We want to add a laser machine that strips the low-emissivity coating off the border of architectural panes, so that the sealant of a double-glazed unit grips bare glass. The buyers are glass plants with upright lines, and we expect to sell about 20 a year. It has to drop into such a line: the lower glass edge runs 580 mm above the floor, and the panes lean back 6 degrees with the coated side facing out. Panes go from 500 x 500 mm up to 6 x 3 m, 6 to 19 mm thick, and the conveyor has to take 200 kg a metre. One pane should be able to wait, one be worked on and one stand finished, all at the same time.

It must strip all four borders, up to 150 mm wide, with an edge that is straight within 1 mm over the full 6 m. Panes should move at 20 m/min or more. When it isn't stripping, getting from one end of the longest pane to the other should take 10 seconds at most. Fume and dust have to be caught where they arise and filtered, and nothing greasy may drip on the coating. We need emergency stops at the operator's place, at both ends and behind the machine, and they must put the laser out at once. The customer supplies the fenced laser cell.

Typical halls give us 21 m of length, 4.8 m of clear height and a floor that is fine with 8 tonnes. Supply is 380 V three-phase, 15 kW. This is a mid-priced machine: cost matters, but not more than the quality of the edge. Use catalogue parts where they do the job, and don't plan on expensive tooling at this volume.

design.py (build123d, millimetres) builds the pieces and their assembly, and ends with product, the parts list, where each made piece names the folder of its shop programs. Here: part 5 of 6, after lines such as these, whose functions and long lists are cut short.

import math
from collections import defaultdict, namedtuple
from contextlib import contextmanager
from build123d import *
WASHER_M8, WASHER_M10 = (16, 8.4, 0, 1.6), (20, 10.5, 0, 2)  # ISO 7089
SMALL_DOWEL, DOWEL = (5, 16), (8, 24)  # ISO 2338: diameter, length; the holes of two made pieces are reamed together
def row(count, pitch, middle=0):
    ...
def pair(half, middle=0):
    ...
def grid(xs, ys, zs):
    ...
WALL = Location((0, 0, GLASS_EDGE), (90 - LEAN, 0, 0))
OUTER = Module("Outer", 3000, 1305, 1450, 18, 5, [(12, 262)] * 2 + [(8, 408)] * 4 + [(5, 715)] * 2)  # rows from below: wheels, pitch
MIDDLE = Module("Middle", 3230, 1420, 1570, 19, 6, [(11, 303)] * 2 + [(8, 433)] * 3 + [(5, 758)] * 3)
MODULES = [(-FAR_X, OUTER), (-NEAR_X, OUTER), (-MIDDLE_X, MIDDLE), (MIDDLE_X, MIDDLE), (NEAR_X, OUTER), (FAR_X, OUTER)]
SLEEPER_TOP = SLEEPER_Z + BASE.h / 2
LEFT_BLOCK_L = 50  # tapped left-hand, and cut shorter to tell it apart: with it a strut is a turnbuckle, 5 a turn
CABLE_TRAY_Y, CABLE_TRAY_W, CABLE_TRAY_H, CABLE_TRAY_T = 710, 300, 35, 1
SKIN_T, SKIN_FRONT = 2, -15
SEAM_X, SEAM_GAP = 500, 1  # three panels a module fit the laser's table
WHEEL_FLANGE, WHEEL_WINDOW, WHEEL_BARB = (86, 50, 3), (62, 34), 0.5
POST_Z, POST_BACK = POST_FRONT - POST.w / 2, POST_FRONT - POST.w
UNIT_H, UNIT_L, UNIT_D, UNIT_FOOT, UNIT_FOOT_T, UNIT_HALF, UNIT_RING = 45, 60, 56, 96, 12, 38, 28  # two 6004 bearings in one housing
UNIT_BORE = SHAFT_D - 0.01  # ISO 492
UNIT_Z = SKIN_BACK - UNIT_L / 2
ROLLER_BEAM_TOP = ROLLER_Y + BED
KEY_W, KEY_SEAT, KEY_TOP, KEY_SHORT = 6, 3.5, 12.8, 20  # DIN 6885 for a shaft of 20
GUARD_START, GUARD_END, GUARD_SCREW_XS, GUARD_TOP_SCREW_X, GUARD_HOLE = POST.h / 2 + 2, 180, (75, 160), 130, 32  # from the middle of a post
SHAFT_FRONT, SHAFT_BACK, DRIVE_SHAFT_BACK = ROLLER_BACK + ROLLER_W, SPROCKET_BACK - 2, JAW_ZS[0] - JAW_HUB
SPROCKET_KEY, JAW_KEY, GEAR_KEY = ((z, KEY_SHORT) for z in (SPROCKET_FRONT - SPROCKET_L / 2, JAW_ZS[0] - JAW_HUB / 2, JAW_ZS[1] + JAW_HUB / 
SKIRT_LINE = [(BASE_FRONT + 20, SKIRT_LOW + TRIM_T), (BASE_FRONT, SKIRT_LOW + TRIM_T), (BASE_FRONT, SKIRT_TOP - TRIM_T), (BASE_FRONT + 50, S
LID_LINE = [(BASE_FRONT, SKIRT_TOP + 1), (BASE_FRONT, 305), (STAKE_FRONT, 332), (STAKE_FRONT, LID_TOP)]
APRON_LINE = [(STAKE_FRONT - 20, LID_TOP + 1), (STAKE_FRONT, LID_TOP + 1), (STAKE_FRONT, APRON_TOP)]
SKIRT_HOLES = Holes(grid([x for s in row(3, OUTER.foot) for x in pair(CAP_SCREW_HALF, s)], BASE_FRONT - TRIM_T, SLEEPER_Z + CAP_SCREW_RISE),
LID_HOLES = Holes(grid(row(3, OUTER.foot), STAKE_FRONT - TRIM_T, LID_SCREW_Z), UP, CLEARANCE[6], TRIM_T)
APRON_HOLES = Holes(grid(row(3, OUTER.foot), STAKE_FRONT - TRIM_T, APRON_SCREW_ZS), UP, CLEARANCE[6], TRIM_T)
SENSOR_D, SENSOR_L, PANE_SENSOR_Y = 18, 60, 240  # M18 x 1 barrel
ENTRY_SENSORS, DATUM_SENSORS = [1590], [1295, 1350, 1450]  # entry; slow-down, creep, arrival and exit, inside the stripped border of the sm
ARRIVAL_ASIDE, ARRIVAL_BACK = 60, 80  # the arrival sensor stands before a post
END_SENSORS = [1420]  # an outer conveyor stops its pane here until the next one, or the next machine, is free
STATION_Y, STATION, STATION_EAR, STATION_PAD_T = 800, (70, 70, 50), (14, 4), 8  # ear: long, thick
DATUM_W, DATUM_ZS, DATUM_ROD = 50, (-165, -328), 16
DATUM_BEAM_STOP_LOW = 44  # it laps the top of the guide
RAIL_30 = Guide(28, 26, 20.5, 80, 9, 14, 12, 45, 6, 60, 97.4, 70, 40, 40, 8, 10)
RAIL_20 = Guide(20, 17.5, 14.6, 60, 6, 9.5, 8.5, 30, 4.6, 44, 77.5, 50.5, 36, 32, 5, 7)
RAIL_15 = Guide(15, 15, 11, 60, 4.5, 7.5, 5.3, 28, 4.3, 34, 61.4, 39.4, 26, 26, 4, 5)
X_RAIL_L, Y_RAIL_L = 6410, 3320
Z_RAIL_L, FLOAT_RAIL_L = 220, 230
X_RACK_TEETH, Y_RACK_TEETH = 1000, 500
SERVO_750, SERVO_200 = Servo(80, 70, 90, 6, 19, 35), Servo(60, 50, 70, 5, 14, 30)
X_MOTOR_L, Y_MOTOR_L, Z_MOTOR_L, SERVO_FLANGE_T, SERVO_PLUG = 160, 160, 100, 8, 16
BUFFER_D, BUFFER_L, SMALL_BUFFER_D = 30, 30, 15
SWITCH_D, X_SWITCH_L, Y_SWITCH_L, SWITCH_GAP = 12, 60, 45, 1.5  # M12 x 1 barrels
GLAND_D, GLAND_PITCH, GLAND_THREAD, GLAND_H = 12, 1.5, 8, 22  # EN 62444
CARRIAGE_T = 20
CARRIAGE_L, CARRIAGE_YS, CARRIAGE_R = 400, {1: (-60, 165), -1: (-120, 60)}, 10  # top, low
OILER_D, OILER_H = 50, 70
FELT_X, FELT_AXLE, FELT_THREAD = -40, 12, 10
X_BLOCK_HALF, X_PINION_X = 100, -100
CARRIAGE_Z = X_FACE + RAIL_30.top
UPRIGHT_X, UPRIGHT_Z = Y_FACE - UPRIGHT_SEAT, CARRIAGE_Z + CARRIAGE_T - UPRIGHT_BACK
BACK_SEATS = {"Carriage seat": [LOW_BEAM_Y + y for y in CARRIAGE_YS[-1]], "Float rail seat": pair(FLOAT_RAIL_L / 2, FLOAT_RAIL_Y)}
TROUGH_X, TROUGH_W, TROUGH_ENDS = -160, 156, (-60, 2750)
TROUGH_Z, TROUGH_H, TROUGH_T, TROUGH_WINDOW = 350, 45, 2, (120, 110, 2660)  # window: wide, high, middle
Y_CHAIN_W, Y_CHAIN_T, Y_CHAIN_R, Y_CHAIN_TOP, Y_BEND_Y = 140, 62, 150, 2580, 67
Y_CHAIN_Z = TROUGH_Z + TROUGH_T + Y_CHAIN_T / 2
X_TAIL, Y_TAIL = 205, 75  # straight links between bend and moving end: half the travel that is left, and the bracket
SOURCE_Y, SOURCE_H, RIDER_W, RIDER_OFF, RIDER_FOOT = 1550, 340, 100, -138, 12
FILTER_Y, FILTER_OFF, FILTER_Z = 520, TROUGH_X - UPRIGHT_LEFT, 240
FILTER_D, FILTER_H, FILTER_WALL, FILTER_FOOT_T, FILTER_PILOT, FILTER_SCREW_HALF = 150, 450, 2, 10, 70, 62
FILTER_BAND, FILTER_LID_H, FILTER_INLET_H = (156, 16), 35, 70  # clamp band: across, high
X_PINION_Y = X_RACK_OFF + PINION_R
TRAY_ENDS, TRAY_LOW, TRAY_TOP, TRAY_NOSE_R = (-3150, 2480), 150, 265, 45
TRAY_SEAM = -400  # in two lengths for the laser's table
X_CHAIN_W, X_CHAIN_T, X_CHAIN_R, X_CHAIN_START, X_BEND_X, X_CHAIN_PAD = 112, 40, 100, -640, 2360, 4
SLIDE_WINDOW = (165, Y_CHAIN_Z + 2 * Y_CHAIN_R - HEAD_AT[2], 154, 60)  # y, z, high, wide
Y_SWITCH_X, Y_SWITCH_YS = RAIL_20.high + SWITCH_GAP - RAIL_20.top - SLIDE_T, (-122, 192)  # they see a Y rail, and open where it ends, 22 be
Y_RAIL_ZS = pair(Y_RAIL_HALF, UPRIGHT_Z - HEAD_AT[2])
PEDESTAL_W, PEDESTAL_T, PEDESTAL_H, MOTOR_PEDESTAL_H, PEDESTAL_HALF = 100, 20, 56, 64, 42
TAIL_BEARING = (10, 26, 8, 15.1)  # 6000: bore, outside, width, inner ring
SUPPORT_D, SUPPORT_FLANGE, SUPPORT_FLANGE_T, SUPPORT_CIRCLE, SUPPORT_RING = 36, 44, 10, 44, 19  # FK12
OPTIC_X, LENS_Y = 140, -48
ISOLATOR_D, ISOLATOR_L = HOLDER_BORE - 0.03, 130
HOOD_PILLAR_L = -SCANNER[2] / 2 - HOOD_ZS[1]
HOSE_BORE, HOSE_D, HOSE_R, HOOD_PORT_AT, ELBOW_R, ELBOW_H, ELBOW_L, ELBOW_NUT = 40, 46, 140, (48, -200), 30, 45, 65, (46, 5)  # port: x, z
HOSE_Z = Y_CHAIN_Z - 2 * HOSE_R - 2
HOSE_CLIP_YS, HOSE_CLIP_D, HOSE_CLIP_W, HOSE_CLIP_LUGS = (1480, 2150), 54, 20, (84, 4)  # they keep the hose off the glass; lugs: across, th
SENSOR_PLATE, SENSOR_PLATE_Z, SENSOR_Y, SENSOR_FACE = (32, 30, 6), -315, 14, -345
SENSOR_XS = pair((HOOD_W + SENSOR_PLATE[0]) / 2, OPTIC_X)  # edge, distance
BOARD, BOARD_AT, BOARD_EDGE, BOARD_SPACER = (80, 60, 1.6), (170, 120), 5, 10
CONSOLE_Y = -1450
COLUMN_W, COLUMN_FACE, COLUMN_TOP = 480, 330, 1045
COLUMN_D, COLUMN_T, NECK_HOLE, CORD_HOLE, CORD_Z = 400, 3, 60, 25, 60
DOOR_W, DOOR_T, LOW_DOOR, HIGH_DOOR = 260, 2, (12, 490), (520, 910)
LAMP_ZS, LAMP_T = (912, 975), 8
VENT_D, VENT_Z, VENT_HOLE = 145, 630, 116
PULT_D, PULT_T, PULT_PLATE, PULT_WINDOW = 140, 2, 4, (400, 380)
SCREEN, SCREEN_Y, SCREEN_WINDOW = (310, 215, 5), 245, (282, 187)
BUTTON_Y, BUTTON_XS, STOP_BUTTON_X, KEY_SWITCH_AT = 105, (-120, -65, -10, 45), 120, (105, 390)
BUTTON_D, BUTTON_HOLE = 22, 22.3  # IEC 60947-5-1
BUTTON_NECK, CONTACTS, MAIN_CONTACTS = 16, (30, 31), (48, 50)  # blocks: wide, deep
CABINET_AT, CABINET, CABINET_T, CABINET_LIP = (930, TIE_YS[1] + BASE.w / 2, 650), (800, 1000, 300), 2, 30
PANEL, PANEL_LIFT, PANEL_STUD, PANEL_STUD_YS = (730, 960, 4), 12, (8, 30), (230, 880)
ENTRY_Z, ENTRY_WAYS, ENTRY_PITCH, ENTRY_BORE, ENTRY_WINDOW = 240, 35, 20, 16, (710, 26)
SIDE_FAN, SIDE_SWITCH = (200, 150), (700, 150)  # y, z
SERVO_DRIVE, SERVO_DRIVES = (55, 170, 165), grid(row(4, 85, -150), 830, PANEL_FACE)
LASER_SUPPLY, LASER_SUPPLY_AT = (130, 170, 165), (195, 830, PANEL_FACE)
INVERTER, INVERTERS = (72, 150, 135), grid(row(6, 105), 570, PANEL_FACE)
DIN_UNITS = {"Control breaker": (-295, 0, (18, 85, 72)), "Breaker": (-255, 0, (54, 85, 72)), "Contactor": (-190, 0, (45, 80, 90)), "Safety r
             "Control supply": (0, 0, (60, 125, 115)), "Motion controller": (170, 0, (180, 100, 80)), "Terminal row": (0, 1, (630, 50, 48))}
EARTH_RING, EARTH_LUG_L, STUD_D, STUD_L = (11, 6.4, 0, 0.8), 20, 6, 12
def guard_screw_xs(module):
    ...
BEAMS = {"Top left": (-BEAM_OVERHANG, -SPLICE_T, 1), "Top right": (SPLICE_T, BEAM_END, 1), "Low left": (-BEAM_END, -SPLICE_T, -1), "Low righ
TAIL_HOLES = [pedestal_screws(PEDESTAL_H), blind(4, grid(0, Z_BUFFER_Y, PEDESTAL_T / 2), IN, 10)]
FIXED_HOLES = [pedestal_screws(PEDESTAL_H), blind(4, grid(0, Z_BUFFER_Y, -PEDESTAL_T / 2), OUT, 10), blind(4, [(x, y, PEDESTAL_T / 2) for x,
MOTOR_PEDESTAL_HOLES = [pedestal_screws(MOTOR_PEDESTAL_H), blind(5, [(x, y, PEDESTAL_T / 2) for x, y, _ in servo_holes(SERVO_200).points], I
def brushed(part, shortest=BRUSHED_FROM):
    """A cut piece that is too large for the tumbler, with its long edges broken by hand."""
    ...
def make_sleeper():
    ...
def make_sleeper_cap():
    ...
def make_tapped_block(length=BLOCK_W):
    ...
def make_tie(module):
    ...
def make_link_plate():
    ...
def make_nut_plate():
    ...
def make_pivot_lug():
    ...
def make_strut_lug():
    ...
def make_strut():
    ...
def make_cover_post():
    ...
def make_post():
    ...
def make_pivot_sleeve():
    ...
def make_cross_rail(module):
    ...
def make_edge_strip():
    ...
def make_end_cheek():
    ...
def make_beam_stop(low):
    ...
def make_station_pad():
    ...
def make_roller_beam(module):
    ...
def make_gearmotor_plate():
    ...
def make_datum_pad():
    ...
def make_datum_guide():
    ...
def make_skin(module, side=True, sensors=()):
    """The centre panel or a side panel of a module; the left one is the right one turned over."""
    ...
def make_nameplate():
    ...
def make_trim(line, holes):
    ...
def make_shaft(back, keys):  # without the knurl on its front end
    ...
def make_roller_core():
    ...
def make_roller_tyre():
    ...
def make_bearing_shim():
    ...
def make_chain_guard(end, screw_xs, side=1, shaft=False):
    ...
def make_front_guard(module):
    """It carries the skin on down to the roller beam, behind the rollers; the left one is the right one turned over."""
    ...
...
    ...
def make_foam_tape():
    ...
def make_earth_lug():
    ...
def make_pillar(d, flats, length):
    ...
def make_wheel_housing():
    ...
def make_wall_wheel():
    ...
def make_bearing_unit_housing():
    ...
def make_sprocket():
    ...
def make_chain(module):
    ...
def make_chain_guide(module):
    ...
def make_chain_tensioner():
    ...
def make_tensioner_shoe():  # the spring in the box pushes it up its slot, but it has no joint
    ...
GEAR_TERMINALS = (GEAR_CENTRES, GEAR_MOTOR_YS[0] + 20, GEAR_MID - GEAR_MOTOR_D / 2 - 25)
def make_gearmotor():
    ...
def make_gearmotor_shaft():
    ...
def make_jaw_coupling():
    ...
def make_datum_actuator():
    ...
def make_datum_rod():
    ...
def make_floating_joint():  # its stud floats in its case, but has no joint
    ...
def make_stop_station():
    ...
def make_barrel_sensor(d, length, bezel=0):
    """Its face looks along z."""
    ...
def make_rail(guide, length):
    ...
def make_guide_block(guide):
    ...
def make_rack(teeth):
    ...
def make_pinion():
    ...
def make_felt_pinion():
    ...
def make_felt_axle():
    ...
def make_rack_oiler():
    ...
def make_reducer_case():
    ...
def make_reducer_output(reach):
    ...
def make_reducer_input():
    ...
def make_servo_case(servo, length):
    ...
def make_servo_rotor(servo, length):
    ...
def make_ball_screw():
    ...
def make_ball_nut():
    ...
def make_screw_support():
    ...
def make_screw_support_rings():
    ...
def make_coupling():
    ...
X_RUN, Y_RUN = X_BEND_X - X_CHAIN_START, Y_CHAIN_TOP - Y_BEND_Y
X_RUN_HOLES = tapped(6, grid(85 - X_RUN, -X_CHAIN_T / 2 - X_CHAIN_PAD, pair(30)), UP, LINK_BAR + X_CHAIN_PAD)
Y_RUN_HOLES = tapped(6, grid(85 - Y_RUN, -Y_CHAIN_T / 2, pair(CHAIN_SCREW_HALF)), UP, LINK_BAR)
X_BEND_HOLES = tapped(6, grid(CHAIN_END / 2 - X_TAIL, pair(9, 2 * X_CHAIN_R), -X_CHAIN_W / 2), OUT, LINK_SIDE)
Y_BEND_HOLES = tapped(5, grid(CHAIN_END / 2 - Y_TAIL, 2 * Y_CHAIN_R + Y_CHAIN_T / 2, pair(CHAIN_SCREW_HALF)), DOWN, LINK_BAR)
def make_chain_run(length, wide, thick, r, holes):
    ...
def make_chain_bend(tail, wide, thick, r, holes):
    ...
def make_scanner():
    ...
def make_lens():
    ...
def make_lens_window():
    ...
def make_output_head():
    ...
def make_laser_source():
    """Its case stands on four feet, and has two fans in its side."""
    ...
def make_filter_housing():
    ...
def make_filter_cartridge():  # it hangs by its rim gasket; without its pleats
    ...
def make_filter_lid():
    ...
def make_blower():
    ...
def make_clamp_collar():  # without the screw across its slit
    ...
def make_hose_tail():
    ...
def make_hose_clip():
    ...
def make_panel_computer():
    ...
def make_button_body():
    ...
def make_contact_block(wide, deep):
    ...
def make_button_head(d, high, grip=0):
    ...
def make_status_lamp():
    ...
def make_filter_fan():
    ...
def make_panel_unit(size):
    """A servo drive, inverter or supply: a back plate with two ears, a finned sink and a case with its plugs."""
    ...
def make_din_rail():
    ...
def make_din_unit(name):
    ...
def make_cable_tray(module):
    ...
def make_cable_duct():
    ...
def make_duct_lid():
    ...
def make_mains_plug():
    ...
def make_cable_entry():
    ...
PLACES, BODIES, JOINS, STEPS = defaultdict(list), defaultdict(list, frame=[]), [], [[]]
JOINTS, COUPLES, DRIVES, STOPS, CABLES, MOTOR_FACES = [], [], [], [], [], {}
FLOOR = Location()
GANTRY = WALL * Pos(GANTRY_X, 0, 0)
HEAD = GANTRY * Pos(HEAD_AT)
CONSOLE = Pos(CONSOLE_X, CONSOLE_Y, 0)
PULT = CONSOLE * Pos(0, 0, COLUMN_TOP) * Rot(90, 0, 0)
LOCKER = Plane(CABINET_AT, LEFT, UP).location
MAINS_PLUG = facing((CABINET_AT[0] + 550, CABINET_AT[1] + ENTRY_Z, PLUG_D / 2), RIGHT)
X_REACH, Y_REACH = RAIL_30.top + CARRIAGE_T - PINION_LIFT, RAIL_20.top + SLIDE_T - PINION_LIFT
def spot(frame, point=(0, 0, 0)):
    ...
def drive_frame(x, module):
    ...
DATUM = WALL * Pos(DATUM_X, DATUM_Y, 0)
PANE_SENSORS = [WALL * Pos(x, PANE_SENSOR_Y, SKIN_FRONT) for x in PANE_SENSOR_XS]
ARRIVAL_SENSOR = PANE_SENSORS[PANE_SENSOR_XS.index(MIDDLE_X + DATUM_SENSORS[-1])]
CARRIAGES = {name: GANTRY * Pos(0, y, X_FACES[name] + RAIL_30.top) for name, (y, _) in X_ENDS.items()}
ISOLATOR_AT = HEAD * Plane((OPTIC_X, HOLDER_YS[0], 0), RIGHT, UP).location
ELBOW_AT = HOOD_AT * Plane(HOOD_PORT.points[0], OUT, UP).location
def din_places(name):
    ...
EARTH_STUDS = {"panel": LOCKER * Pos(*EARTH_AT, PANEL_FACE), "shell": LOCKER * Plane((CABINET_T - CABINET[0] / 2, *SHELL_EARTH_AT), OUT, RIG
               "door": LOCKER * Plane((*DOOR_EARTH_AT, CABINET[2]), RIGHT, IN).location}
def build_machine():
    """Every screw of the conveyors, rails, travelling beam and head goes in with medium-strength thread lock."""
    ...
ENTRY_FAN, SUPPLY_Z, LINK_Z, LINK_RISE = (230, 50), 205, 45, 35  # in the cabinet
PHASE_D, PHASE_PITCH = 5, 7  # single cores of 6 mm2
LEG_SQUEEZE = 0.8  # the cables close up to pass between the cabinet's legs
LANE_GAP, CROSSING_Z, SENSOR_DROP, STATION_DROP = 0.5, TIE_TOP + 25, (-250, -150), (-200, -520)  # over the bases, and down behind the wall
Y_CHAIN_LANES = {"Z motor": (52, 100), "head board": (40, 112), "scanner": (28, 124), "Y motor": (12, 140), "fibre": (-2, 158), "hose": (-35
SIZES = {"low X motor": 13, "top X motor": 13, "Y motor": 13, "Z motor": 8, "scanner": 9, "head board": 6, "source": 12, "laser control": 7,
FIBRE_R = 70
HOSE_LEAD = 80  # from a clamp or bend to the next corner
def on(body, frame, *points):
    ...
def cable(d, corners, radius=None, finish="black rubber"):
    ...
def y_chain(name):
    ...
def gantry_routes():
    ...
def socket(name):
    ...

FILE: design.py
def lay_head_cables():
    z, (across, high) = SLIDE_WINDOW[1], Y_CHAIN_LANES["fibre"]
    x, top = TROUGH_X + across, TROUGH_WINDOW[2] + 35
    cable(SIZES["fibre"], on("X", GANTRY, (x, SOURCE_Y + SOURCE_H, 200), (x, top, 200), (x, top, Y_CHAIN_Z)) + y_chain("fibre")
          + on("Y", HEAD, (75, high, z), (OPTIC_X, 240, 110)) + on("Z", HEAD, (OPTIC_X, 240, 0)) + on("Z", ISOLATOR_AT, (0, 0, ISOLATOR_L + 25)), FIBRE_R, "yellow plastic")
    across, high = Y_CHAIN_LANES["hose"]
    x, top, port = TROUGH_X + across, Y_CHAIN_TOP + HOSE_R, OPTIC_X + HOOD_PORT_AT[0]
    start = FILTER_Y + FILTER_H + FILTER_INLET_H
    rising = [(UPRIGHT_X, HOSE_CLIP_YS[0] - HOSE_LEAD), (UPRIGHT_X, HOSE_CLIP_YS[1] + HOSE_LEAD), (x, Y_CHAIN_TOP - HOSE_LEAD), (x, top)]
    cable(HOSE_D, on("X", GANTRY, *grid(TROUGH_X, (start, start + HOSE_LEAD), FILTER_Z), *[(*corner, HOSE_Z) for corner in rising], (x, top, Y_CHAIN_Z)) + y_chain("hose")
          + on("Y", HEAD, (port, high, z), (port, high, 25)) + on("Z", ELBOW_AT, (ELBOW_L + 77, 0, ELBOW_H), (ELBOW_L, 0, ELBOW_H)), HOSE_R, "grey plastic")
    back, rear, rail = SENSOR_FACE + SENSOR_L, Y_SWITCH_X + Y_SWITCH_L, Y_RAIL_ZS[1]
    (near, far), (low, upper) = SENSOR_XS, Y_SWITCH_YS
    cable(4, on("Z", HEAD, (near, SENSOR_Y, back), (near, SENSOR_Y, back + 20), (near, 68, back + 20), (90, 68, back + 20), (90, 68, 20)) + on("Y", HEAD, (90, 170, 60)) + socket("edge"))
    cable(4, on("Z", HEAD, (far, SENSOR_Y, back), (far, SENSOR_Y, 70)) + on("Y", HEAD, (120, 130, 100)) + socket("distance"))
    cable(4, on("Y", HEAD, (rear, upper, rail), (50, upper, rail), (50, upper, 0)) + socket("upper limit"))
    cable(4, on("Y", HEAD, (rear, low, rail), (rear + 16, low, rail), (rear + 16, low, rail + 30), (8, low, 40), (8, low, 295), (8, 252, 295), (8, 252, 180)) + socket("lower limit"))


def din_point(name, across=0, up=0, copy=0, lift=0):
    """A terminal on the top or bottom of a rail-mounted unit, or in the middle of its front."""
    (x, y, z), (_, high, deep) = din_places(name)[copy], DIN_UNITS[name][2]
    return x + across, y + up * high / 2, LINK_Z + lift if up else z + deep


def unit_plug(place, size, side):
    """A drive's supply goes in above, and its motor cable leaves below."""
    return place[0] - 6 * side, place[1] + side * size[1] / 4, place[2] + size[2]


def arch(a, b, rise):
    y = (max if rise > 0 else min)(a[1], b[1]) + rise
    return [a, (a[0], y, a[2]), (b[0], y, b[2]), b]


def bridge(d, a, b, rise):
    cable(d, on("frame", LOCKER, *arch(a, b, rise)))


def three_phases(*corners):
    """Three cores side by side, from the three poles of one unit to those of the next."""
    points = [Vector(corner) for corner in corners]
    for off in row(3, PHASE_PITCH):
        shift = Vector(off, off, off)
        core = [point + shift for point in points]
        for end, inner in ((0, 1), (-1, -2)):
            way = (points[inner] - points[end]).normalized()
            core[end] -= way * shift.dot(way)
        cable(PHASE_D, on("frame", LOCKER, *core))


def lay_cabinet_wiring():
    x, (y, z), half = 40 - CABINET[0] / 2, SIDE_SWITCH, MAIN_CONTACTS[0] / 2
    mains, breaker, out = din_point("Terminal row", -295, 1), din_point("Breaker", 0, 1), din_point("Contactor", 0, -1, 1)
    under = mains[1] + LINK_RISE
    three_phases(mains, (mains[0], under, LINK_Z), (x, under, LINK_Z), (x, under, z), (x, y - half, z))
    three_phases((x, y, z - half), (x, y, LINK_Z), (x, breaker[1] + 60, LINK_Z), (breaker[0], breaker[1] + 60, LINK_Z), breaker)
    three_phases(*arch(din_point("Breaker", 5, -1), din_point("Contactor", 0, -1), -LINK_RISE))
    three_phases(*arch(din_point("Contactor", 0, 1), din_point("Contactor", 0, 1, 1), LINK_RISE))
    three_phases(out, din_point("Terminal row", out[0], 1))
    bridge(PHASE_D, din_point("Breaker", 0, -1, lift=18), din_point("Control breaker", 0, -1, lift=18), -LINK_RISE)
    bridge(3, din_point("Control breaker", 0, 1, lift=-15), din_point("Control supply", 0, 1, lift=-15), LINK_RISE)
    cable(3, on("frame", LOCKER, din_point("Terminal row", 0, 1), din_point("Control supply", 0, -1)), finish="blue plastic")  # neutral
    bridge(4, din_point("Control supply", -15, 1), din_point("Safety relay", 15, 1), LINK_RISE)
    for copy in (0, 1):  # coil and mirror contact of each contactor
        bridge(5, din_point("Safety relay", -15 * copy, 1, lift=28), din_point("Contactor", 0, 1, copy, lift=28), LINK_RISE - 12 * copy)
    bridge(7, din_point("Control supply", 15, 1), din_point("Motion controller", -70, 1), LINK_RISE)
    bridge(6, din_point("Safety relay", 10, -1, lift=25), din_point("Motion controller", -70, -1, lift=25), -LINK_RISE)  # stop signal, and the datum actuator's switched supply
    stations = din_point("Safety relay", -10, -1)
    cable(5, on("frame", LOCKER, stations, din_point("Terminal row", stations[0], 1)))
    barrel = (EARTH_RING[1] + 3 * EARTH_RING[3]) / 2
    for stud, across in zip(EARTH_STUDS.values(), (-255, -283, -269)):  # protective earth
        x, y, z = din_point("Terminal row", across, -1)
        cable(4, on("frame", LOCKER, (x, y, z), (x, y - 25, z)) + on("frame", stud, (-2 * EARTH_LUG_L, 0, barrel), (-EARTH_LUG_L, 0, barrel)), finish="green plastic")
    feed = din_point("Motion controller", 80, -1)
    cable(4, on("frame", LOCKER, feed, (feed[0], SIDE_FAN[0] + 20, LINK_Z), (feed[0] + 50, *SIDE_FAN), (CABINET[0] / 2 - 40, *SIDE_FAN)))
    for size, places in ((SERVO_DRIVE, SERVO_DRIVES), (LASER_SUPPLY, [LASER_SUPPLY_AT]), (INVERTER, INVERTERS)):
        for x, y, z in (unit_plug(place, size, 1) for place in places):
            terminal = din_point("Terminal row", x)
            cable(6, on("frame", LOCKER, terminal, (*terminal[:2], SUPPLY_Z), (x, y, SUPPLY_Z), (x, y, z)))
    for start, z, rise in ((din_point("Motion controller", 70, 1), 70, LINK_RISE), (din_point("Safety relay", 15, 1, lift=45), 90, 2 * LINK_RISE)):  # EtherCAT; both channels of safe torque off
        tops = [[(x, y + size[1] / 2, z) for x, y, _ in places] for size, places in ((INVERTER, INVERTERS), (SERVO_DRIVE, SERVO_DRIVES))]
        for a, b in (neighbours for line in tops for neighbours in zip(line, line[1:])):
            bridge(5, (a[0] + 12, *a[1:]), (b[0] - 12, *b[1:]), LINK_RISE)
        for a, b, x in ((start, tops[0][-1], 330), (tops[0][0], tops[1][0], -330)):
            cable(5, on("frame", LOCKER, a, (a[0], a[1] + rise, a[2]), (x, a[1] + rise, a[2]), (x, b[1] + LINK_RISE, b[2]), (b[0], b[1] + LINK_RISE, b[2]), b))


def lay_console_wiring():
    back, block = PULT_D / 2 + PULT_PLATE - 55, PULT_D / 2 + PULT_PLATE - 47
    for x, y in [(x, BUTTON_Y) for x in BUTTON_XS[:-1]] + [KEY_SWITCH_AT]:
        to = SCREEN_Y + math.copysign(70, y - SCREEN_Y)
        cable(4, on("frame", PULT, (x, y, block), (x, y, 0), (x, to, 0), (x, to, back)))
    for x, y, z in ((-3, sum(LAMP_ZS) / 2, COLUMN_D / 2), (3, VENT_Z, COLUMN_D / 2 + DOOR_T - 40)):
        cable(4, on("frame", PULT, (x, SCREEN_Y, back), (x, SCREEN_Y, -10), (x, y - COLUMN_TOP, -10), (x, y - COLUMN_TOP, z)))
    drop = CABLE_TRAY_Y - CABLE_TRAY_W - CONSOLE_Y
    data, reset, stop = (on("frame", CONSOLE, (3 * x, drop, CROSSING_Z), (3 * x, drop, d / 2), (3 * x, 500, d / 2), (x, 300, CORD_Z + z), (x, 20 + z, CORD_Z + z), (x, 20 + z, COLUMN_TOP + 40))
                         for x, z, d in ((-4, -1, 8), (1, 6, 4), (4.5, -1, 6)))
    return (data + on("frame", PULT, (-40, SCREEN_Y, -20), (-40, SCREEN_Y, back)),
            reset + on("frame", PULT, (BUTTON_XS[-1], BUTTON_Y, -26), (BUTTON_XS[-1], BUTTON_Y, block)),
            stop + on("frame", PULT, (STOP_BUTTON_X, BUTTON_Y, -20), (STOP_BUTTON_X, BUTTON_Y, block)))


def lay_cables():
    lay_cabinet_wiring()
    lay_head_cables()
    outlet, front = CARRIAGE_YS[1][1] + 20, CARRIAGE_T + 20
    cable(4, on("X", CARRIAGES["Top"], (X_PINION_X + OILER_D / 2, outlet, CARRIAGE_T / 2), (FELT_X, outlet, CARRIAGE_T / 2), (FELT_X, outlet, front), (FELT_X, X_PINION_Y, front), (FELT_X, X_PINION_Y, CARRIAGE_T)),
          finish="copper")  # grease pipe; the low rack and the Y rack are greased by hand
    computer, reset, stop = lay_console_wiring()
    gantry = gantry_routes()
    ports = iter(din_point("Motion controller", x) for x in (-85, -75, -66, -57, -50, -43, -36, -29, -8, 0, 8, 30, 37, 46, 58))
    leads = [(unit_plug(place, SERVO_DRIVE, -1), SIZES[name], gantry[name]) for place, name in zip(SERVO_DRIVES, SIZES)]
    starts = {"source": unit_plug(LASER_SUPPLY_AT, LASER_SUPPLY, -1), "extractor": din_point("Terminal row", 35), "laser interlock": din_point("Safety relay", -5)}
    leads += [(starts.get(name) or next(ports), SIZES[name], gantry[name]) for name in (*starts, "scanner", "head board", "laser control")]
    for sensor in PANE_SENSORS:
        x, z = ARRIVAL_ASIDE * (sensor is ARRIVAL_SENSOR), SENSOR_DROP[1] - SKIN_FRONT
        round_post = grid((x, 0), 0, -ARRIVAL_BACK) if x else []
        leads.append((next(ports), 5, on("frame", sensor, (x, SENSOR_DROP[0] - PANE_SENSOR_Y, z), (x, 0, z), *round_post, (0, 0, -SENSOR_L))))
    leads += [(next(ports), 4, on("frame", switch, (0, 0, POST_BACK - CARRIAGE_Z), (0, 0, -X_SWITCH_L))) for switch in PLACES["X limit switch"]]
    leads += [(next(ports), 6, on("frame", DATUM, (0, 0, DATUM_ZS[1] - 100), (0, 0, DATUM_ZS[1]))), (next(ports), 8, computer)]
    leads += [(din_point("Safety relay", 4), 6, stop), (din_point("Safety relay", 13), 4, reset)]
    for station, terminal in zip(PLACES["Stop station box"][::-1], row(4, 8, 10)):
        x, y, z = spot(WALL.inverse() * station, (0, -STATION[1] / 2 - GLAND_H, STATION[2] / 2))
        leads.append((din_point("Terminal row", terminal), 5, on("frame", WALL, (x, *STATION_DROP), (x, y - 200, STATION_DROP[1]), (x, y - 60, z), (x, y, z))))
    x, y, z = GEAR_TERMINALS
    leads += [(unit_plug(place, INVERTER, -1), 10, on("frame", drive_frame(*module), (x, y - 300, z), (x, y, z))) for place, module in zip(INVERTERS[::-1], MODULES)]
    leads.sort(key=lambda lead: lead[0][0])
    reach = [(abs(route[0][1].X - CABINET_AT[0]), d + LANE_GAP) for _, d, route in leads]
    ways, first = row(ENTRY_WAYS, ENTRY_PITCH), CABLE_TRAY_Y - sum(wide for _, wide in reach) / 2
    for ((x, y, z), d, route), way, (far, _) in zip(leads, ways[1:], reach):
        inside = [(x, y, z), (x, y, ENTRY_Z)] + [(x, ENTRY_FAN[0], ENTRY_Z)] * (y > ENTRY_FAN[0]) + [(way, ENTRY_FAN[1], ENTRY_Z), (way, CROSSING_Z - CABINET_AT[2], ENTRY_Z)]
        start, goal, lane = CABINET_AT[0] - way * LEG_SQUEEZE, route[0][1], first + d / 2 + sum(wide for other, wide in reach if other < far)
        bed = SLEEPER_TOP + CABLE_TRAY_T + d / 2 + 0.5
        tray = [(start, CABINET_AT[1] + 40, CROSSING_Z), (start, lane, CROSSING_Z), (start + math.copysign(150, goal.X - start), lane, bed), (goal.X, lane, bed), (goal.X, lane - 30, CROSSING_Z)]
        cable(d, on("frame", LOCKER, *inside) + on("frame", FLOOR, *tray) + route, finish="grey plastic")
    x, y, z = din_point("Terminal row", -302)
    cable(15, on("frame", LOCKER, (x, y, z), (x, y, ENTRY_Z), (ways[0], ENTRY_FAN[1], ENTRY_Z), (ways[0], -100, ENTRY_Z)) + on("frame", MAINS_PLUG, (0, 0, -100), (0, 0, 0)))


# ---- Parts list
STEEL, SHEET, ALUMINIUM, SOFT_ALUMINIUM = "mild steel S235", "steel DC01", "aluminium 6061-T6", "aluminium 5052-H32"
WHITE, FRAME_PAINT, GREY, DARK_GREY, CHARCOAL, BLUE = "#f4f4f4 paint", "#dcdcdc paint", "#b4b4b4 paint", "#626262 paint", "#38383a paint", "#2c66b8 paint"
ANODISED = "anodised aluminium"
WALL_WHEEL = "snap-in guide wheel for upright glass lines, 50 x 22, polyurethane tread, steel pin"
BEARING_UNIT = "foot-mounted bearing unit with two sealed 6004 ball bearings, shaft 20, 45 high"
GEARMOTOR = "worm gear motor size 50, 15:1, 380 V 750 W, 93 rpm, 60 N m, keyed output shaft 20, with encoder"
TENSIONER = "chain tensioner for 08B-1 with a fixed and a sprung polyethylene shoe, stroke 80, 130 to 60 N"
ACTUATOR = "electric linear actuator 24 V 30 W, stroke 50, 200 N, with encoder and built-in driver"
X_GUIDE = "profile rail and carriage 30, standard, 6410 long, 38.7 kN"
FLOAT_GUIDE = "profile rail and carriage 30, standard, 230 long, 38.7 kN"
Y_GUIDE = "profile rail and carriage 20, standard, 3320 long, 17.8 kN"
Z_GUIDE = "profile rail and carriage 15, standard, 220 long, 11.4 kN"
X_REDUCER = "planetary reducer size 90, 10:1, clamp hub 19, long output shaft 20"
Y_REDUCER = "planetary reducer size 90, 10:1, clamp hub 19, output shaft 20"
X_MOTOR = Y_MOTOR = "AC servo motor 750 W, 230 V, 2.39 N m, 3000 rpm, absolute encoder, spring-applied brake 3.2 N m"
Z_MOTOR = "AC servo motor 200 W, 230 V, 0.64 N m, 3000 rpm, absolute encoder"
BALL_SCREW = "ball screw and nut 16 x 5, thread 150 long, 13.5 kN"
SCREW_SUPPORT = "fixed bearing unit FK12, paired angular contact bearings, with lock nut"
FELT_PINION = "felt lubricating pinion, module 2, 24 teeth, on a hollow axle M10"
TRUNKING = "anodised aluminium cable trunking 60 x 40 with snap-on lid, end caps and edge trim, cut to 4260 and notched"
FILTER_CAN = "in-line vacuum filter housing 150 x 450 with band-clamped lid, inlet 40 with hose clamp"
BEDDING = "steel-filled epoxy bedding resin for machine guides, 160 N/mm2, poured in place"
X_ENERGY_CHAIN = "energy chain 112 x 40, bend radius 100, with steel end brackets and strain-relief combs"
Y_ENERGY_CHAIN = "energy chain 140 x 62, bend radius 150, with steel end brackets and strain-relief combs"
LENS = "F-theta lens, 254 mm, 1064 nm, field 175 x 175, working distance 280, M85 x 1, with protective window"
PUSH_BUTTON = "industrial push button 22 mm, flush head, 1 NO"
EMERGENCY_STOP = "latching mushroom emergency stop for a 22 mm hole, two NC contacts"
STOP_STATION = "emergency stop station in a yellow box, latching mushroom, two NC contacts, 24 V"
KEY_SWITCH = "key selector switch 22 mm, 2 positions, 1 NO"
MAIN_SWITCH = "lockable main switch, 3 poles, 400 V 32 A, 22 mm fixing"
DOOR_HINGE = "cranked lift-off cabinet hinge to weld on, 100 long, pin 8"


def made(folder, material, finish):
    return {"folder": folder, "material": material, "finish": finish}


def bought(name, material, finish, grams, threads=()):
    return {"bought": name, "material": material, "finish": finish, "grams": grams, "threads": list(threads)}


def male(d, pitch, start, end):
    return [{"male": True, "d": d, "pitch": pitch, "from": [0, 0, start], "to": [0, 0, end]}]


def female(*patterns):
    return [{"male": False, "d": h.d, "pitch": h.pitch, "from": list(p), "to": list(Vector(p) + Vector(h.way) * h.depth)} for h in patterns for p in h.points]


def left_hand(threads):
    return [{**thread, "left": True} for thread in threads]


def placed(name, piece):
    return [place * piece for place in PLACES[name]]


if __name__ == "__main__":
    build_machine()
    lay_cables()
    assembly = Compound(children=[
        *placed("Sleeper", brushed(make_sleeper())),  # Sleeper
        *placed("Sleeper cap", make_sleeper_cap()),  # Sleeper cap
        *placed("Tapped block", make_tapped_block()),  # Tapped block
        *placed("Left-hand block", make_tapped_block(LEFT_BLOCK_L)),  # Left-hand block
        *placed("Pivot lug", make_pivot_lug()),  # Pivot lug
        *placed("Pivot sleeve", make_pivot_sleeve()),  # Pivot sleeve
        *placed("Strut lug", make_strut_lug()),  # Strut lug
        *placed("Strut", brushed(make_strut())),  # Strut
        *placed("Cover post", make_cover_post()),  # Cover post
        *placed("Post", brushed(make_post())),  # Post
        *placed("Edge strip", brushed(make_edge_strip())),  # Edge strip
        *placed("End cheek", make_end_cheek()),  # End cheek
        *placed("Centre beam stop", brushed(make_beam_stop(ROLLER_BEAM_TOP))),  # Centre beam stop
        *placed("Datum beam stop", brushed(make_beam_stop(DATUM_BEAM_STOP_LOW))),  # Datum beam stop
        *placed("Station pad", make_station_pad()),  # Station pad
        *placed("Gearmotor plate", make_gearmotor_plate()),  # Gearmotor plate
        *placed("Datum pad", make_datum_pad()),  # Datum pad
        *placed("Datum guide", make_datum_guide()),  # Datum guide
        *placed("Chain keeper", make_chain_keeper()),  # Chain keeper
        *placed("Bearing shim", make_bearing_shim()),  # Bearing shim
        *placed("Cabinet leg", brushed(make_cabinet_leg())),  # Cabinet leg
        *placed("Cabinet ledge", make_cabinet_ledge()),  # Cabinet ledge
        *placed("Link plate", make_link_plate()),  # Link plate
        *placed("Nut plate", make_nut_plate()),  # Nut plate
        *placed("Outer tie", brushed(make_tie(OUTER))),  # Outer tie

        *placed("Outer cross rail", brushed(make_cross_rail(OUTER))),  # Outer cross rail
        *placed("Outer roller beam", brushed(make_roller_beam(OUTER))),  # Outer roller beam
        *placed("Outer chain guard", brushed(make_chain_guard(OUTER.post - GUARD_START, guard_screw_xs(OUTER)))),  # Outer chain guard
        *placed("Outer front guard", brushed(make_front_guard(OUTER))),  # Outer front guard
        *placed("Outer centre skin", brushed(make_skin(OUTER, side=False), WHEEL_FLANGE[0])),  # Outer centre skin
        *placed("Outer side skin", brushed(make_skin(OUTER), WHEEL_FLANGE[0])),  # Outer side skin
        *placed("Outer sensor skin", brushed(make_skin(OUTER, sensors=END_SENSORS), WHEEL_FLANGE[0])),  # Outer sensor skin
        *placed("Middle tie", brushed(make_tie(MIDDLE))),  # Middle tie
        *placed("Middle cross rail", brushed(make_cross_rail(MIDDLE))),  # Middle cross rail
        *placed("Middle roller beam", brushed(make_roller_beam(MIDDLE))),  # Middle roller beam
        *placed("Middle chain guard", brushed(make_chain_guard(MIDDLE.post - GUARD_START, guard_screw_xs(MIDDLE)))),  # Middle chain guard
        *placed("Middle front guard", brushed(make_front_guard(MIDDLE))),  # Middle front guard
        *placed("Middle centre skin", brushed(make_skin(MIDDLE, side=False), WHEEL_FLANGE[0])),  # Middle centre skin
        *placed("Middle side skin", brushed(make_skin(MIDDLE), WHEEL_FLANGE[0])),  # Middle side skin
        *placed("Idle end guard", brushed(make_chain_guard(GUARD_END, GUARD_SCREW_XS))),  # Idle end guard
        *placed("Drive end guard", brushed(make_chain_guard(GUARD_END, GUARD_SCREW_XS, side=-1, shaft=True))),  # Drive end guard
        *placed("Entry skin", brushed(make_skin(MIDDLE, sensors=ENTRY_SENSORS), WHEEL_FLANGE[0])),  # Entry skin
        *placed("Datum skin", brushed(make_skin(MIDDLE, sensors=DATUM_SENSORS), WHEEL_FLANGE[0])),  # Datum skin
        *placed("Nameplate", make_nameplate()),  # Nameplate
        *placed("Skirt", brushed(make_trim(SKIRT_LINE, SKIRT_HOLES))),  # Skirt
        *placed("Skirt lid", brushed(make_trim(LID_LINE, LID_HOLES))),  # Skirt lid
        *placed("Roller guard", brushed(make_trim(APRON_LINE, APRON_HOLES))),  # Roller guard
        *placed("Roller shaft", make_shaft(SHAFT_BACK, [SPROCKET_KEY])),  # Roller shaft
        *placed("Drive shaft", make_shaft(DRIVE_SHAFT_BACK, [SPROCKET_KEY, JAW_KEY])),  # Drive shaft
        *placed("Roller core", make_roller_core()),  # Roller core
        *placed("Roller tyre", make_roller_tyre()),  # Roller tyre
        *placed("Datum tip", make_datum_tip()),  # Datum tip
        *placed("Datum cap", make_datum_cap()),  # Datum cap
        *placed("Top arm", make_arm("Top")),  # Top arm
        *placed("Low arm", make_arm("Low")),  # Low arm
        *placed("Arm root plate", make_arm_root_plate()),  # Arm root plate
        *placed("Beam shim", make_beam_shim()),  # Beam shim
        *placed("Top left beam", brushed(make_rail_beam(*BEAMS["Top left"]))),  # Top left beam
        *placed("Top right beam", brushed(make_rail_beam(*BEAMS["Top right"]))),  # Top right beam
        *placed("Low left beam", brushed(make_rail_beam(*BEAMS["Low left"]))),  # Low left beam
        *placed("Low right beam", brushed(make_rail_beam(*BEAMS["Low right"]))),  # Low right beam
        *placed("Splice flange", make_splice_flange()),  # Splice flange
        *placed("Beam end plate", make_beam_end_plate()),  # Beam end plate
        *placed("Buffer plate", make_buffer_plate()),  # Buffer plate
        *placed("Buffer post", make_buffer_post()),  # Buffer post
        *placed("Drip gutter", brushed(make_drip_gutter())),  # Drip gutter
        *placed("Stop block", make_stop_block()),  # Stop block
        *placed("Left chain tray", brushed(make_chain_tray(TRAY_ENDS[0], TRAY_SEAM - SEAM_GAP))),  # Left chain tray
        *placed("Right chain tray", brushed(make_chain_tray(TRAY_SEAM, TRAY_ENDS[1]))),  # Right chain tray
        *placed("Tray bracket", make_tray_bracket()),  # Tray bracket
        *placed("Tray bearer", make_tray_bearer()),  # Tray bearer
        *placed("Tray eye", make_tray_eye()),  # Tray eye
        *placed("Top carriage", make_carriage(1)),  # Top carriage
        *placed("Low carriage", make_carriage(-1)),  # Low carriage
        *placed("Upright", brushed(make_upright())),  # Upright
        *placed("Chain trough", brushed(make_chain_trough())),  # Chain trough
        *placed("Trough hanger", make_trough_hanger()),  # Trough hanger
        *placed("Shelf", make_shelf()),  # Shelf
        *placed("Filter shelf", make_filter_shelf()),  # Filter shelf
        *placed("Shelf gusset", make_shelf_gusset()),  # Shelf gusset
        *placed("Rider stay", make_rider_stay()),  # Rider stay
        *placed("Tow bracket", brushed(make_tow_bracket())),  # Tow bracket
        *placed("Slide plate", make_slide_plate()),  # Slide plate
        *placed("Chain bar", brushed(make_chain_bar())),  # Chain bar
        *placed("Rail riser", make_rail_riser()),  # Rail riser
        *placed("Nut housing", make_nut_housing()),  # Nut housing
        *placed("Focus plate", make_focus_plate()),  # Focus plate
        *placed("Sensor plate", make_sensor_plate()),  # Sensor plate
        *placed("Tail pedestal", make_pedestal(PEDESTAL_H, TAIL_BEARING[1], TAIL_HOLES)),  # Tail pedestal
        *placed("Fixed pedestal", make_pedestal(PEDESTAL_H, SUPPORT_D, FIXED_HOLES)),  # Fixed pedestal
        *placed("Motor pedestal", make_pedestal(MOTOR_PEDESTAL_H, SERVO_200.pilot, MOTOR_PEDESTAL_HOLES)),  # Motor pedestal
        *placed("Output head holder", make_output_head_holder()),  # Output head holder
        *placed("Fume hood", make_fume_hood()),  # Fume hood
        *placed("Lower hood half", make_fume_hood(port=False)),  # Lower hood half
        *placed("Hood plate", make_hood_plate()),  # Hood plate
        *placed("Head cover", brushed(make_head_cover())),  # Head cover
        *placed("Head cover lid", brushed(make_head_cover_lid())),  # Head cover lid
        *placed("Head cover cheek", brushed(make_head_cover_cheek())),  # Head cover cheek
        *placed("Console plinth", brushed(make_console_plinth())),  # Console plinth
        *placed("Console column", brushed(make_console_column())),  # Console column
        *placed("Console back", brushed(make_console_back())),  # Console back
        *placed("Console top", brushed(make_console_top())),  # Console top
        *placed("Console rim", brushed(make_console_rim())),  # Console rim
        *placed("Console rear plate", brushed(make_console_rear_plate())),  # Console rear plate
        *placed("Console frame", brushed(make_console_frame())),  # Console frame
        *placed("Console face", brushed(make_console_face())),  # Console face
        *placed("Console low door", brushed(make_console_door(LOW_DOOR))),  # Console low door
        *placed("Console high door", brushed(make_console_door(HIGH_DOOR, vent=True))),  # Console high door
        *placed("Cabinet shell", brushed(make_cabinet_shell())),  # Cabinet shell
        *placed("Cabinet roof", brushed(make_cabinet_end())),  # Cabinet roof
        *placed("Cabinet floor", brushed(make_cabinet_end(entry=True))),  # Cabinet floor
        *placed("Cabinet door", brushed(make_cabinet_door())),  # Cabinet door
        *placed("Mounting panel", brushed(make_mounting_panel())),  # Mounting panel
        *placed("Head board", make_head_board()),  # Head board
        *placed("Levelling foot", make_levelling_foot()),  # Levelling foot
        *placed("Lifting eye", make_lifting_eye()),  # Lifting eye
        *placed("Rod end", make_rod_end()),  # Rod end
        *placed("Left-hand rod end", make_rod_end()),  # Left-hand rod end
        *placed("Left-hand nut", make_nut(20)),  # Left-hand nut
        *placed("Wheel housing", make_wheel_housing()),  # Wheel housing
        *placed("Wall wheel", make_wall_wheel()),  # Wall wheel
        *placed("Bearing unit housing", make_bearing_unit_housing()),  # Bearing unit housing
        *placed("Bearing unit rings", make_ring(UNIT_RING, UNIT_BORE, *pair(UNIT_L / 2 + 1, UNIT_Z))),  # Bearing unit rings
        *placed("Sprocket", make_sprocket()),  # Sprocket
        *placed("Short key", make_key(KEY_SHORT)),  # Short key
        *placed("Outer chain", make_chain(OUTER)),  # Outer chain
        *placed("Middle chain", make_chain(MIDDLE)),  # Middle chain
        *placed("Outer chain guide", make_chain_guide(OUTER)),  # Outer chain guide
        *placed("Middle chain guide", make_chain_guide(MIDDLE)),  # Middle chain guide
        *placed("Chain tensioner", make_chain_tensioner()),  # Chain tensioner
        *placed("Tensioner shoe", make_tensioner_shoe()),  # Tensioner shoe
        *placed("Gearmotor", make_gearmotor()),  # Gearmotor
        *placed("Gearmotor shaft", make_gearmotor_shaft()),  # Gearmotor shaft
        *placed("Jaw coupling", make_jaw_coupling()),  # Jaw coupling
        *placed("Datum actuator", make_datum_actuator()),  # Datum actuator
        *placed("Datum rod", make_datum_rod()),  # Datum rod
        *placed("Floating joint", make_floating_joint()),  # Floating joint
        *placed("Pane sensor", make_barrel_sensor(SENSOR_D, SENSOR_L, bezel=3)),  # Pane sensor
        *placed("Stop station box", make_stop_station()),  # Stop station box
        *placed("Stop station head", make_button_head(40, 28)),  # Stop station head
        *placed("Sensor nut", make_nut(SENSOR_D, 24, 4)),  # Sensor nut
        *placed("X limit switch", make_barrel_sensor(SWITCH_D, X_SWITCH_L)),  # X limit switch
        *placed("Y limit switch", make_barrel_sensor(SWITCH_D, Y_SWITCH_L)),  # Y limit switch
        *placed("Switch nut", make_nut(SWITCH_D, 17, 4)),  # Switch nut
        *placed("Cable gland", make_cable_gland()),  # Cable gland
        *placed("Rivet nut", make_rivet_nut()),  # Rivet nut
        *placed("Buffer", make_buffer(BUFFER_D, 8, 10)),  # Buffer
        *placed("Small buffer", make_buffer(SMALL_BUFFER_D, 4, 8)),  # Small buffer
        *placed("X rail", make_rail(RAIL_30, X_RAIL_L)),  # X rail
        *placed("X guide block", make_guide_block(RAIL_30)),  # X guide block
        *placed("Float rail", make_rail(RAIL_30, FLOAT_RAIL_L)),  # Float rail
        *placed("Float block", make_guide_block(RAIL_30)),  # Float block
        *placed("Y rail", make_rail(RAIL_20, Y_RAIL_L)),  # Y rail
        *placed("Y guide block", make_guide_block(RAIL_20)),  # Y guide block
        *placed("Z rail", make_rail(RAIL_15, Z_RAIL_L)),  # Z rail
        *placed("Z guide block", make_guide_block(RAIL_15)),  # Z guide block
        *placed("X rack", make_rack(X_RACK_TEETH)),  # X rack
        *placed("Y rack", make_rack(Y_RACK_TEETH)),  # Y rack
        *placed("Rack oiler", make_rack_oiler()),  # Rack oiler
        *placed("Felt pinion", make_felt_pinion()),  # Felt pinion
        *placed("Felt pinion axle", make_felt_axle()),  # Felt pinion axle
        *placed("Pinion", make_pinion()),  # Pinion
        *placed("X reducer case", make_reducer_case()),  # X reducer case
        *placed("X reducer output", make_reducer_output(X_REACH)),  # X reducer output
        *placed("X reducer input", make_reducer_input()),  # X reducer input
        *placed("X servomotor", make_servo_case(SERVO_750, X_MOTOR_L)),  # X servomotor
        *placed("X servomotor rotor", make_servo_rotor(SERVO_750, X_MOTOR_L)),  # X servomotor rotor
        *placed("Y reducer case", make_reducer_case()),  # Y reducer case
        *placed("Y reducer output", make_reducer_output(Y_REACH)),  # Y reducer output
        *placed("Y reducer input", make_reducer_input()),  # Y reducer input
        *placed("Y servomotor", make_servo_case(SERVO_750, Y_MOTOR_L)),  # Y servomotor
        *placed("Y servomotor rotor", make_servo_rotor(SERVO_750, Y_MOTOR_L)),  # Y servomotor rotor
        *placed("Z servomotor", make_servo_case(SERVO_200, Z_MOTOR_L)),  # Z servomotor
        *placed("Z servomotor rotor", make_servo_rotor(SERVO_200, Z_MOTOR_L)),  # Z servomotor rotor
        *placed("Ball screw", make_ball_screw()),  # Ball screw
        *placed("Ball nut", make_ball_nut()),  # Ball nut
        *placed("Screw support", make_screw_support()),  # Screw support
        *placed("Screw support rings", make_screw_support_rings()),  # Screw support rings
        *placed("Tail bearing inner ring", make_ring(TAIL_BEARING[3], TAIL_BEARING[0], 0, TAIL_BEARING[2])),  # Tail bearing inner ring
        *placed("Tail bearing outer ring", make_ring(TAIL_BEARING[1], TAIL_BEARING[3] + 0.1, 0, TAIL_BEARING[2])),  # Tail bearing outer ring
        *placed("Coupling", make_coupling()),  # Coupling
        *placed("X energy chain", make_chain_run(X_RUN, X_CHAIN_W, X_CHAIN_T, X_CHAIN_R, X_RUN_HOLES)),  # X energy chain
        *placed("X energy chain bend", make_chain_bend(X_TAIL, X_CHAIN_W, X_CHAIN_T, X_CHAIN_R, X_BEND_HOLES)),  # X energy chain bend
        *placed("Y energy chain", make_chain_run(Y_RUN, Y_CHAIN_W, Y_CHAIN_T, Y_CHAIN_R, Y_RUN_HOLES)),  # Y energy chain
        *placed("Y energy chain bend", make_chain_bend(Y_TAIL, Y_CHAIN_W, Y_CHAIN_T, Y_CHAIN_R, Y_BEND_HOLES)),  # Y energy chain bend
        *placed("Laser source", make_laser_source()),  # Laser source
        *placed("Filter housing", make_filter_housing()),  # Filter housing
        *placed("Filter cartridge", make_filter_cartridge()),  # Filter cartridge
        *placed("Filter lid", make_filter_lid()),  # Filter lid
        *placed("Blower", make_blower()),  # Blower
        *placed("Laser output head", make_output_head()),  # Laser output head
        *placed("Clamp collar", make_clamp_collar()),  # Clamp collar
        *placed("Scanner", make_scanner()),  # Scanner
        *placed("Scan lens", make_lens()),  # Scan lens
        *placed("Lens window", make_lens_window()),  # Lens window
        *placed("Distance sensor", make_barrel_sensor(SENSOR_D, SENSOR_L)),  # Distance sensor
        *placed("Edge sensor", make_barrel_sensor(SENSOR_D, SENSOR_L)),  # Edge sensor
        *placed("Hose tail", make_hose_tail()),  # Hose tail
        *placed("Hose tail nut", make_nut(HOSE_BORE, *ELBOW_NUT)),  # Hose tail nut
        *placed("Hose clip", make_hose_clip()),  # Hose clip
        *placed("Board spacer", make_pillar(3, 5.5, BOARD_SPACER)),  # Board spacer
        *placed("Hood pillar", make_pillar(4, 7, HOOD_PILLAR_L)),  # Hood pillar
        *placed("Diamond pin", make_diamond_pin()),  # Diamond pin
        *placed("Console grommet", make_grommet(CORD_HOLE + 0.4, 19, 32, COLUMN_T)),  # Console grommet
        *placed("Panel computer", make_panel_computer()),  # Panel computer
        *placed("Push button body", make_button_body()),  # Push button body
        *placed("Push button head", make_button_head(22, 3)),  # Push button head
        *placed("Push button contacts", make_contact_block(*CONTACTS)),  # Push button contacts
        *placed("Emergency stop body", make_button_body()),  # Emergency stop body
        *placed("Emergency stop head", make_button_head(40, 28)),  # Emergency stop head
        *placed("Emergency stop contacts", make_contact_block(*CONTACTS)),  # Emergency stop contacts
        *placed("Key switch body", make_button_body()),  # Key switch body
        *placed("Key switch head", make_button_head(22, 4, grip=3)),  # Key switch head
        *placed("Key switch contacts", make_contact_block(*CONTACTS)),  # Key switch contacts
        *placed("Main switch body", make_button_body()),  # Main switch body
        *placed("Main switch head", make_button_head(48, 6, grip=10)),  # Main switch head
        *placed("Main switch contacts", make_contact_block(*MAIN_CONTACTS)),  # Main switch contacts
        *placed("Button nut", make_nut(BUTTON_D, 27, 6)),  # Button nut
        *placed("Status lamp", make_status_lamp()),  # Status lamp
        *placed("Filter fan", make_filter_fan()),  # Filter fan
        *placed("Servo drive", make_panel_unit(SERVO_DRIVE)),  # Servo drive
        *placed("Laser supply", make_panel_unit(LASER_SUPPLY)),  # Laser supply
        *placed("Inverter", make_panel_unit(INVERTER)),  # Inverter
        *placed("Breaker", make_din_unit("Breaker")),  # Breaker
        *placed("Control breaker", make_din_unit("Control breaker")),  # Control breaker
        *placed("Contactor", make_din_unit("Contactor")),  # Contactor
        *placed("Safety relay", make_din_unit("Safety relay")),  # Safety relay
        *placed("Control supply", make_din_unit("Control supply")),  # Control supply
        *placed("Motion controller", make_din_unit("Motion controller")),  # Motion controller
        *placed("Terminal row", make_din_unit("Terminal row")),  # Terminal row
        *placed("DIN rail", make_din_rail()),  # DIN rail
        *placed("Cable entry", make_cable_entry()),  # Cable entry
        *placed("Outer cable tray", make_cable_tray(OUTER)),  # Outer cable tray
        *placed("Middle cable tray", make_cable_tray(MIDDLE)),  # Middle cable tray
        *placed("Cable duct", make_cable_duct()),  # Cable duct
        *placed("Duct lid", make_duct_lid()),  # Duct lid
        *placed("Top rail seat", make_beam_seat("Top")),  # Top rail seat
        *placed("Low rail seat", make_beam_seat("Low")),  # Low rail seat
        *placed("Y rail seat", make_upright_seat()),  # Y rail seat
        *placed("Carriage seat", make_back_seat(BACK_SEATS["Carriage seat"])),  # Carriage seat
        *placed("Float rail seat", make_back_seat(BACK_SEATS["Float rail seat"])),  # Float rail seat
        *placed("Foam tape", make_foam_tape()),  # Foam tape
        *placed("Earth lug", make_earth_lug()),  # Earth lug
        *placed("Earth lock washer", make_ring(*EARTH_RING)),  # Earth lock washer
        *placed("Earth stud", make_stud(STUD_D, STUD_L)),  # Earth stud
        *placed("Panel stud", make_stud(*PANEL_STUD)),  # Panel stud
        *placed("Hinge pin", make_hinge_pin()),  # Hinge pin
        *placed("Hinge socket", make_hinge_socket()),  # Hinge socket
        *placed("Washer M8", make_ring(*WASHER_M8)),  # Washer M8
        *placed("Washer M10", make_ring(*WASHER_M10)),  # Washer M10
        *placed("Dowel 5x16", make_dowel(*SMALL_DOWEL)),  # Dowel 5x16
        *placed("Dowel 8x24", make_dowel(*DOWEL)),  # Dowel 8x24
        *placed("Mains plug", make_mains_plug()),  # Mains plug
        *placed("Panel spacer", make_ring(18, 8.4, 0, PANEL_LIFT)),  # Panel spacer
        *placed("Lock nut M20", make_lock_nut(20)),  # Lock nut M20
        *placed("Nut M6", make_nut(6)),  # Nut M6
        *placed("Nut M8", make_nut(8)),  # Nut M8
        *placed("Nut M12", make_nut(12)),  # Nut M12
        *placed("Nut M20", make_nut(20)),  # Nut M20
        *placed("Cap screw M3x6", make_cap_screw(3, 6)),  # Cap screw M3x6
        *placed("Cap screw M4x10", make_cap_screw(4, 10)),  # Cap screw M4x10
        *placed("Cap screw M4x12", make_cap_screw(4, 12)),  # Cap screw M4x12
        *placed("Cap screw M4x16", make_cap_screw(4, 16)),  # Cap screw M4x16
        *placed("Cap screw M4x18", make_cap_screw(4, 18)),  # Cap screw M4x18
        *placed("Cap screw M4x50", make_cap_screw(4, 50)),  # Cap screw M4x50
        *placed("Cap screw M5x16", make_cap_screw(5, 16)),  # Cap screw M5x16
        *placed("Cap screw M5x20", make_cap_screw(5, 20)),  # Cap screw M5x20
        *placed("Cap screw M5x25", make_cap_screw(5, 25)),  # Cap screw M5x25
        *placed("Cap screw M6x16", make_cap_screw(6, 16)),  # Cap screw M6x16
        *placed("Cap screw M6x20", make_cap_screw(6, 20)),  # Cap screw M6x20
        *placed("Cap screw M6x25", make_cap_screw(6, 25)),  # Cap screw M6x25
        *placed("Cap screw M6x30", make_cap_screw(6, 30)),  # Cap screw M6x30
        *placed("Cap screw M6x50", make_cap_screw(6, 50)),  # Cap screw M6x50
        *placed("Cap screw M8x16", make_cap_screw(8, 16)),  # Cap screw M8x16
        *placed("Cap screw M8x20", make_cap_screw(8, 20)),  # Cap screw M8x20
        *placed("Cap screw M8x25", make_cap_screw(8, 25)),  # Cap screw M8x25
        *placed("Cap screw M8x30", make_cap_screw(8, 30)),  # Cap screw M8x30
        *placed("Cap screw M8x60", make_cap_screw(8, 60)),  # Cap screw M8x60
        *placed("Cap screw M8x80", make_cap_screw(8, 80)),  # Cap screw M8x80
        *placed("Cap screw M10x20", make_cap_screw(10, 20)),  # Cap screw M10x20
        *placed("Cap screw M10x25", make_cap_screw(10, 25)),  # Cap screw M10x25
        *placed("Cap screw M10x30", make_cap_screw(10, 30)),  # Cap screw M10x30
        *placed("Cap screw M12x30", make_cap_screw(12, 30)),  # Cap screw M12x30
        *placed("Button screw M4x8", make_button_screw(4, 8)),  # Button screw M4x8
        *placed("Button screw M4x10", make_button_screw(4, 10)),  # Button screw M4x10
        *placed("Button screw M5x10", make_button_screw(5, 10)),  # Button screw M5x10
        *placed("Button screw M5x12", make_button_screw(5, 12)),  # Button screw M5x12
        *placed("Button screw M6x8", make_button_screw(6, 8)),  # Button screw M6x8
        *placed("Button screw M6x10", make_button_screw(6, 10)),  # Button screw M6x10
        *placed("Button screw M6x12", make_button_screw(6, 12)),  # Button screw M6x12
        *placed("Set screw M6x6", make_set_screw(6, 6)),  # Set screw M6x6
        *placed("Set screw M6x10", make_set_screw(6, 10)),  # Set screw M6x10
        *placed("Bolt M12x40", make_bolt(12, 40)),  # Bolt M12x40
        *placed("Bolt M20x45", make_bolt(20, 45)),  # Bolt M20x45
        *placed("Bolt M20x150", make_bolt(20, 150)),  # Bolt M20x150
    ])
    conveyors = [drive["joint"] for drive in DRIVES if drive["joint"].startswith("conveyor")]
    product = {
        "name": "Vertical glass laser coating remover",
        "yearly": 20,
        "pieces": {
            "Sleeper": made("sleeper", STEEL, FRAME_PAINT),
            "Sleeper cap": made("sleeper_cap", STEEL, FRAME_PAINT),
            "Tapped block": made("tapped_block", STEEL, FRAME_PAINT),
            "Left-hand block": made("left_hand_block", STEEL, FRAME_PAINT),
            "Pivot lug": made("pivot_lug", STEEL, FRAME_PAINT),
            "Pivot sleeve": made("pivot_sleeve", STEEL, FRAME_PAINT),
            "Strut lug": made("strut_lug", STEEL, FRAME_PAINT),
            "Strut": made("strut", STEEL, FRAME_PAINT),
            "Cover post": made("cover_post", STEEL, FRAME_PAINT),
            "Post": made("post", STEEL, FRAME_PAINT),
            "Edge strip": made("edge_strip", STEEL, FRAME_PAINT),
            "End cheek": made("end_cheek", STEEL, FRAME_PAINT),
            "Centre beam stop": made("centre_beam_stop", STEEL, FRAME_PAINT),
            "Datum beam stop": made("datum_beam_stop", STEEL, FRAME_PAINT),
            "Station pad": made("station_pad", STEEL, FRAME_PAINT),
            "Gearmotor plate": made("gearmotor_plate", STEEL, FRAME_PAINT),
            "Datum pad": made("datum_pad", STEEL, FRAME_PAINT),
            "Datum guide": made("datum_guide", ALUMINIUM, ANODISED),
            "Chain keeper": made("chain_keeper", STEEL, "zinc steel"),
            "Bearing shim": made("bearing_shim", SHEET, "zinc steel"),
            "Cabinet leg": made("cabinet_leg", STEEL, FRAME_PAINT),
            "Cabinet ledge": made("cabinet_ledge", STEEL, FRAME_PAINT),
            "Link plate": made("link_plate", STEEL, "zinc steel"),
            "Nut plate": made("nut_plate", STEEL, "zinc steel"),
            "Outer tie": made("outer_tie", STEEL, GREY),
            "Outer cross rail": made("outer_cross_rail", STEEL, FRAME_PAINT),
            "Outer roller beam": made("outer_roller_beam", STEEL, FRAME_PAINT),
            "Outer chain guard": made("outer_chain_guard", SHEET, WHITE),
            "Outer front guard": made("outer_front_guard", SHEET, WHITE),
            "Outer centre skin": made("outer_centre_skin", SHEET, WHITE),
            "Outer side skin": made("outer_side_skin", SHEET, WHITE),
            "Outer sensor skin": made("outer_sensor_skin", SHEET, WHITE),
            "Middle tie": made("middle_tie", STEEL, GREY),
            "Middle cross rail": made("middle_cross_rail", STEEL, FRAME_PAINT),
            "Middle roller beam": made("middle_roller_beam", STEEL, FRAME_PAINT),
            "Middle chain guard": made("middle_chain_guard", SHEET, WHITE),
            "Middle front guard": made("middle_front_guard", SHEET, WHITE),
            "Middle centre skin": made("middle_centre_skin", SHEET, WHITE),
            "Middle side skin": made("middle_side_skin", SHEET, WHITE),
            "Idle end guard": made("idle_end_guard", SHEET, WHITE),
            "Drive end guard": made("drive_end_guard", SHEET, WHITE),
            "Entry skin": made("entry_skin", SHEET, WHITE),
            "Datum skin": made("datum_skin", SHEET, WHITE),
            "Nameplate": made("nameplate", "acrylic", "#1b3490 plastic"),
            "Skirt": made("skirt", SHEET, CHARCOAL),
            "Skirt lid": made("skirt_lid", SHEET, BLUE),
            "Roller guard": made("roller_guard", SHEET, WHITE),
            "Roller shaft": made("roller_shaft", "steel C45", "blackened steel"),
            "Drive shaft": made("drive_shaft", "steel C45", "blackened steel"),
            "Roller core": made("roller_core", "free-cutting steel 11SMnPb30", "blackened steel"),
            "Roller tyre": made("roller_tyre", "TPU", "#4a423a plastic"),
            "Datum tip": made("datum_tip", "acetal (POM)", "white plastic"),
            "Datum cap": made("datum_cap", "free-cutting steel 11SMnPb30", "blackened steel"),
            "Top arm": made("top_arm", STEEL, DARK_GREY),
            "Low arm": made("low_arm", STEEL, DARK_GREY),
            "Arm root plate": made("arm_root_plate", STEEL, FRAME_PAINT),
            "Beam shim": made("beam_shim", SHEET, "zinc steel"),
            "Top left beam": made("top_left_beam", STEEL, GREY),
            "Top right beam": made("top_right_beam", STEEL, GREY),
            "Low left beam": made("low_left_beam", STEEL, GREY),
            "Low right beam": made("low_right_beam", STEEL, GREY),
            "Splice flange": made("splice_flange", STEEL, GREY),
            "Beam end plate": made("beam_end_plate", STEEL, GREY),
            "Buffer plate": made("buffer_plate", STEEL, GREY),
            "Buffer post": made("buffer_post", STEEL, "zinc steel"),
            "Drip gutter": made("drip_gutter", SHEET, GREY),
            "Stop block": made("stop_block", ALUMINIUM, ANODISED),
            "Left chain tray": made("left_chain_tray", SHEET, DARK_GREY),
            "Right chain tray": made("right_chain_tray", SHEET, DARK_GREY),
            "Tray bracket": made("tray_bracket", STEEL, FRAME_PAINT),
            "Tray bearer": made("tray_bearer", STEEL, FRAME_PAINT),
            "Tray eye": made("tray_eye", STEEL, DARK_GREY),
            "Top carriage": made("top_carriage", ALUMINIUM, ANODISED),
            "Low carriage": made("low_carriage", ALUMINIUM, ANODISED),
            "Upright": made("upright", STEEL, FRAME_PAINT),
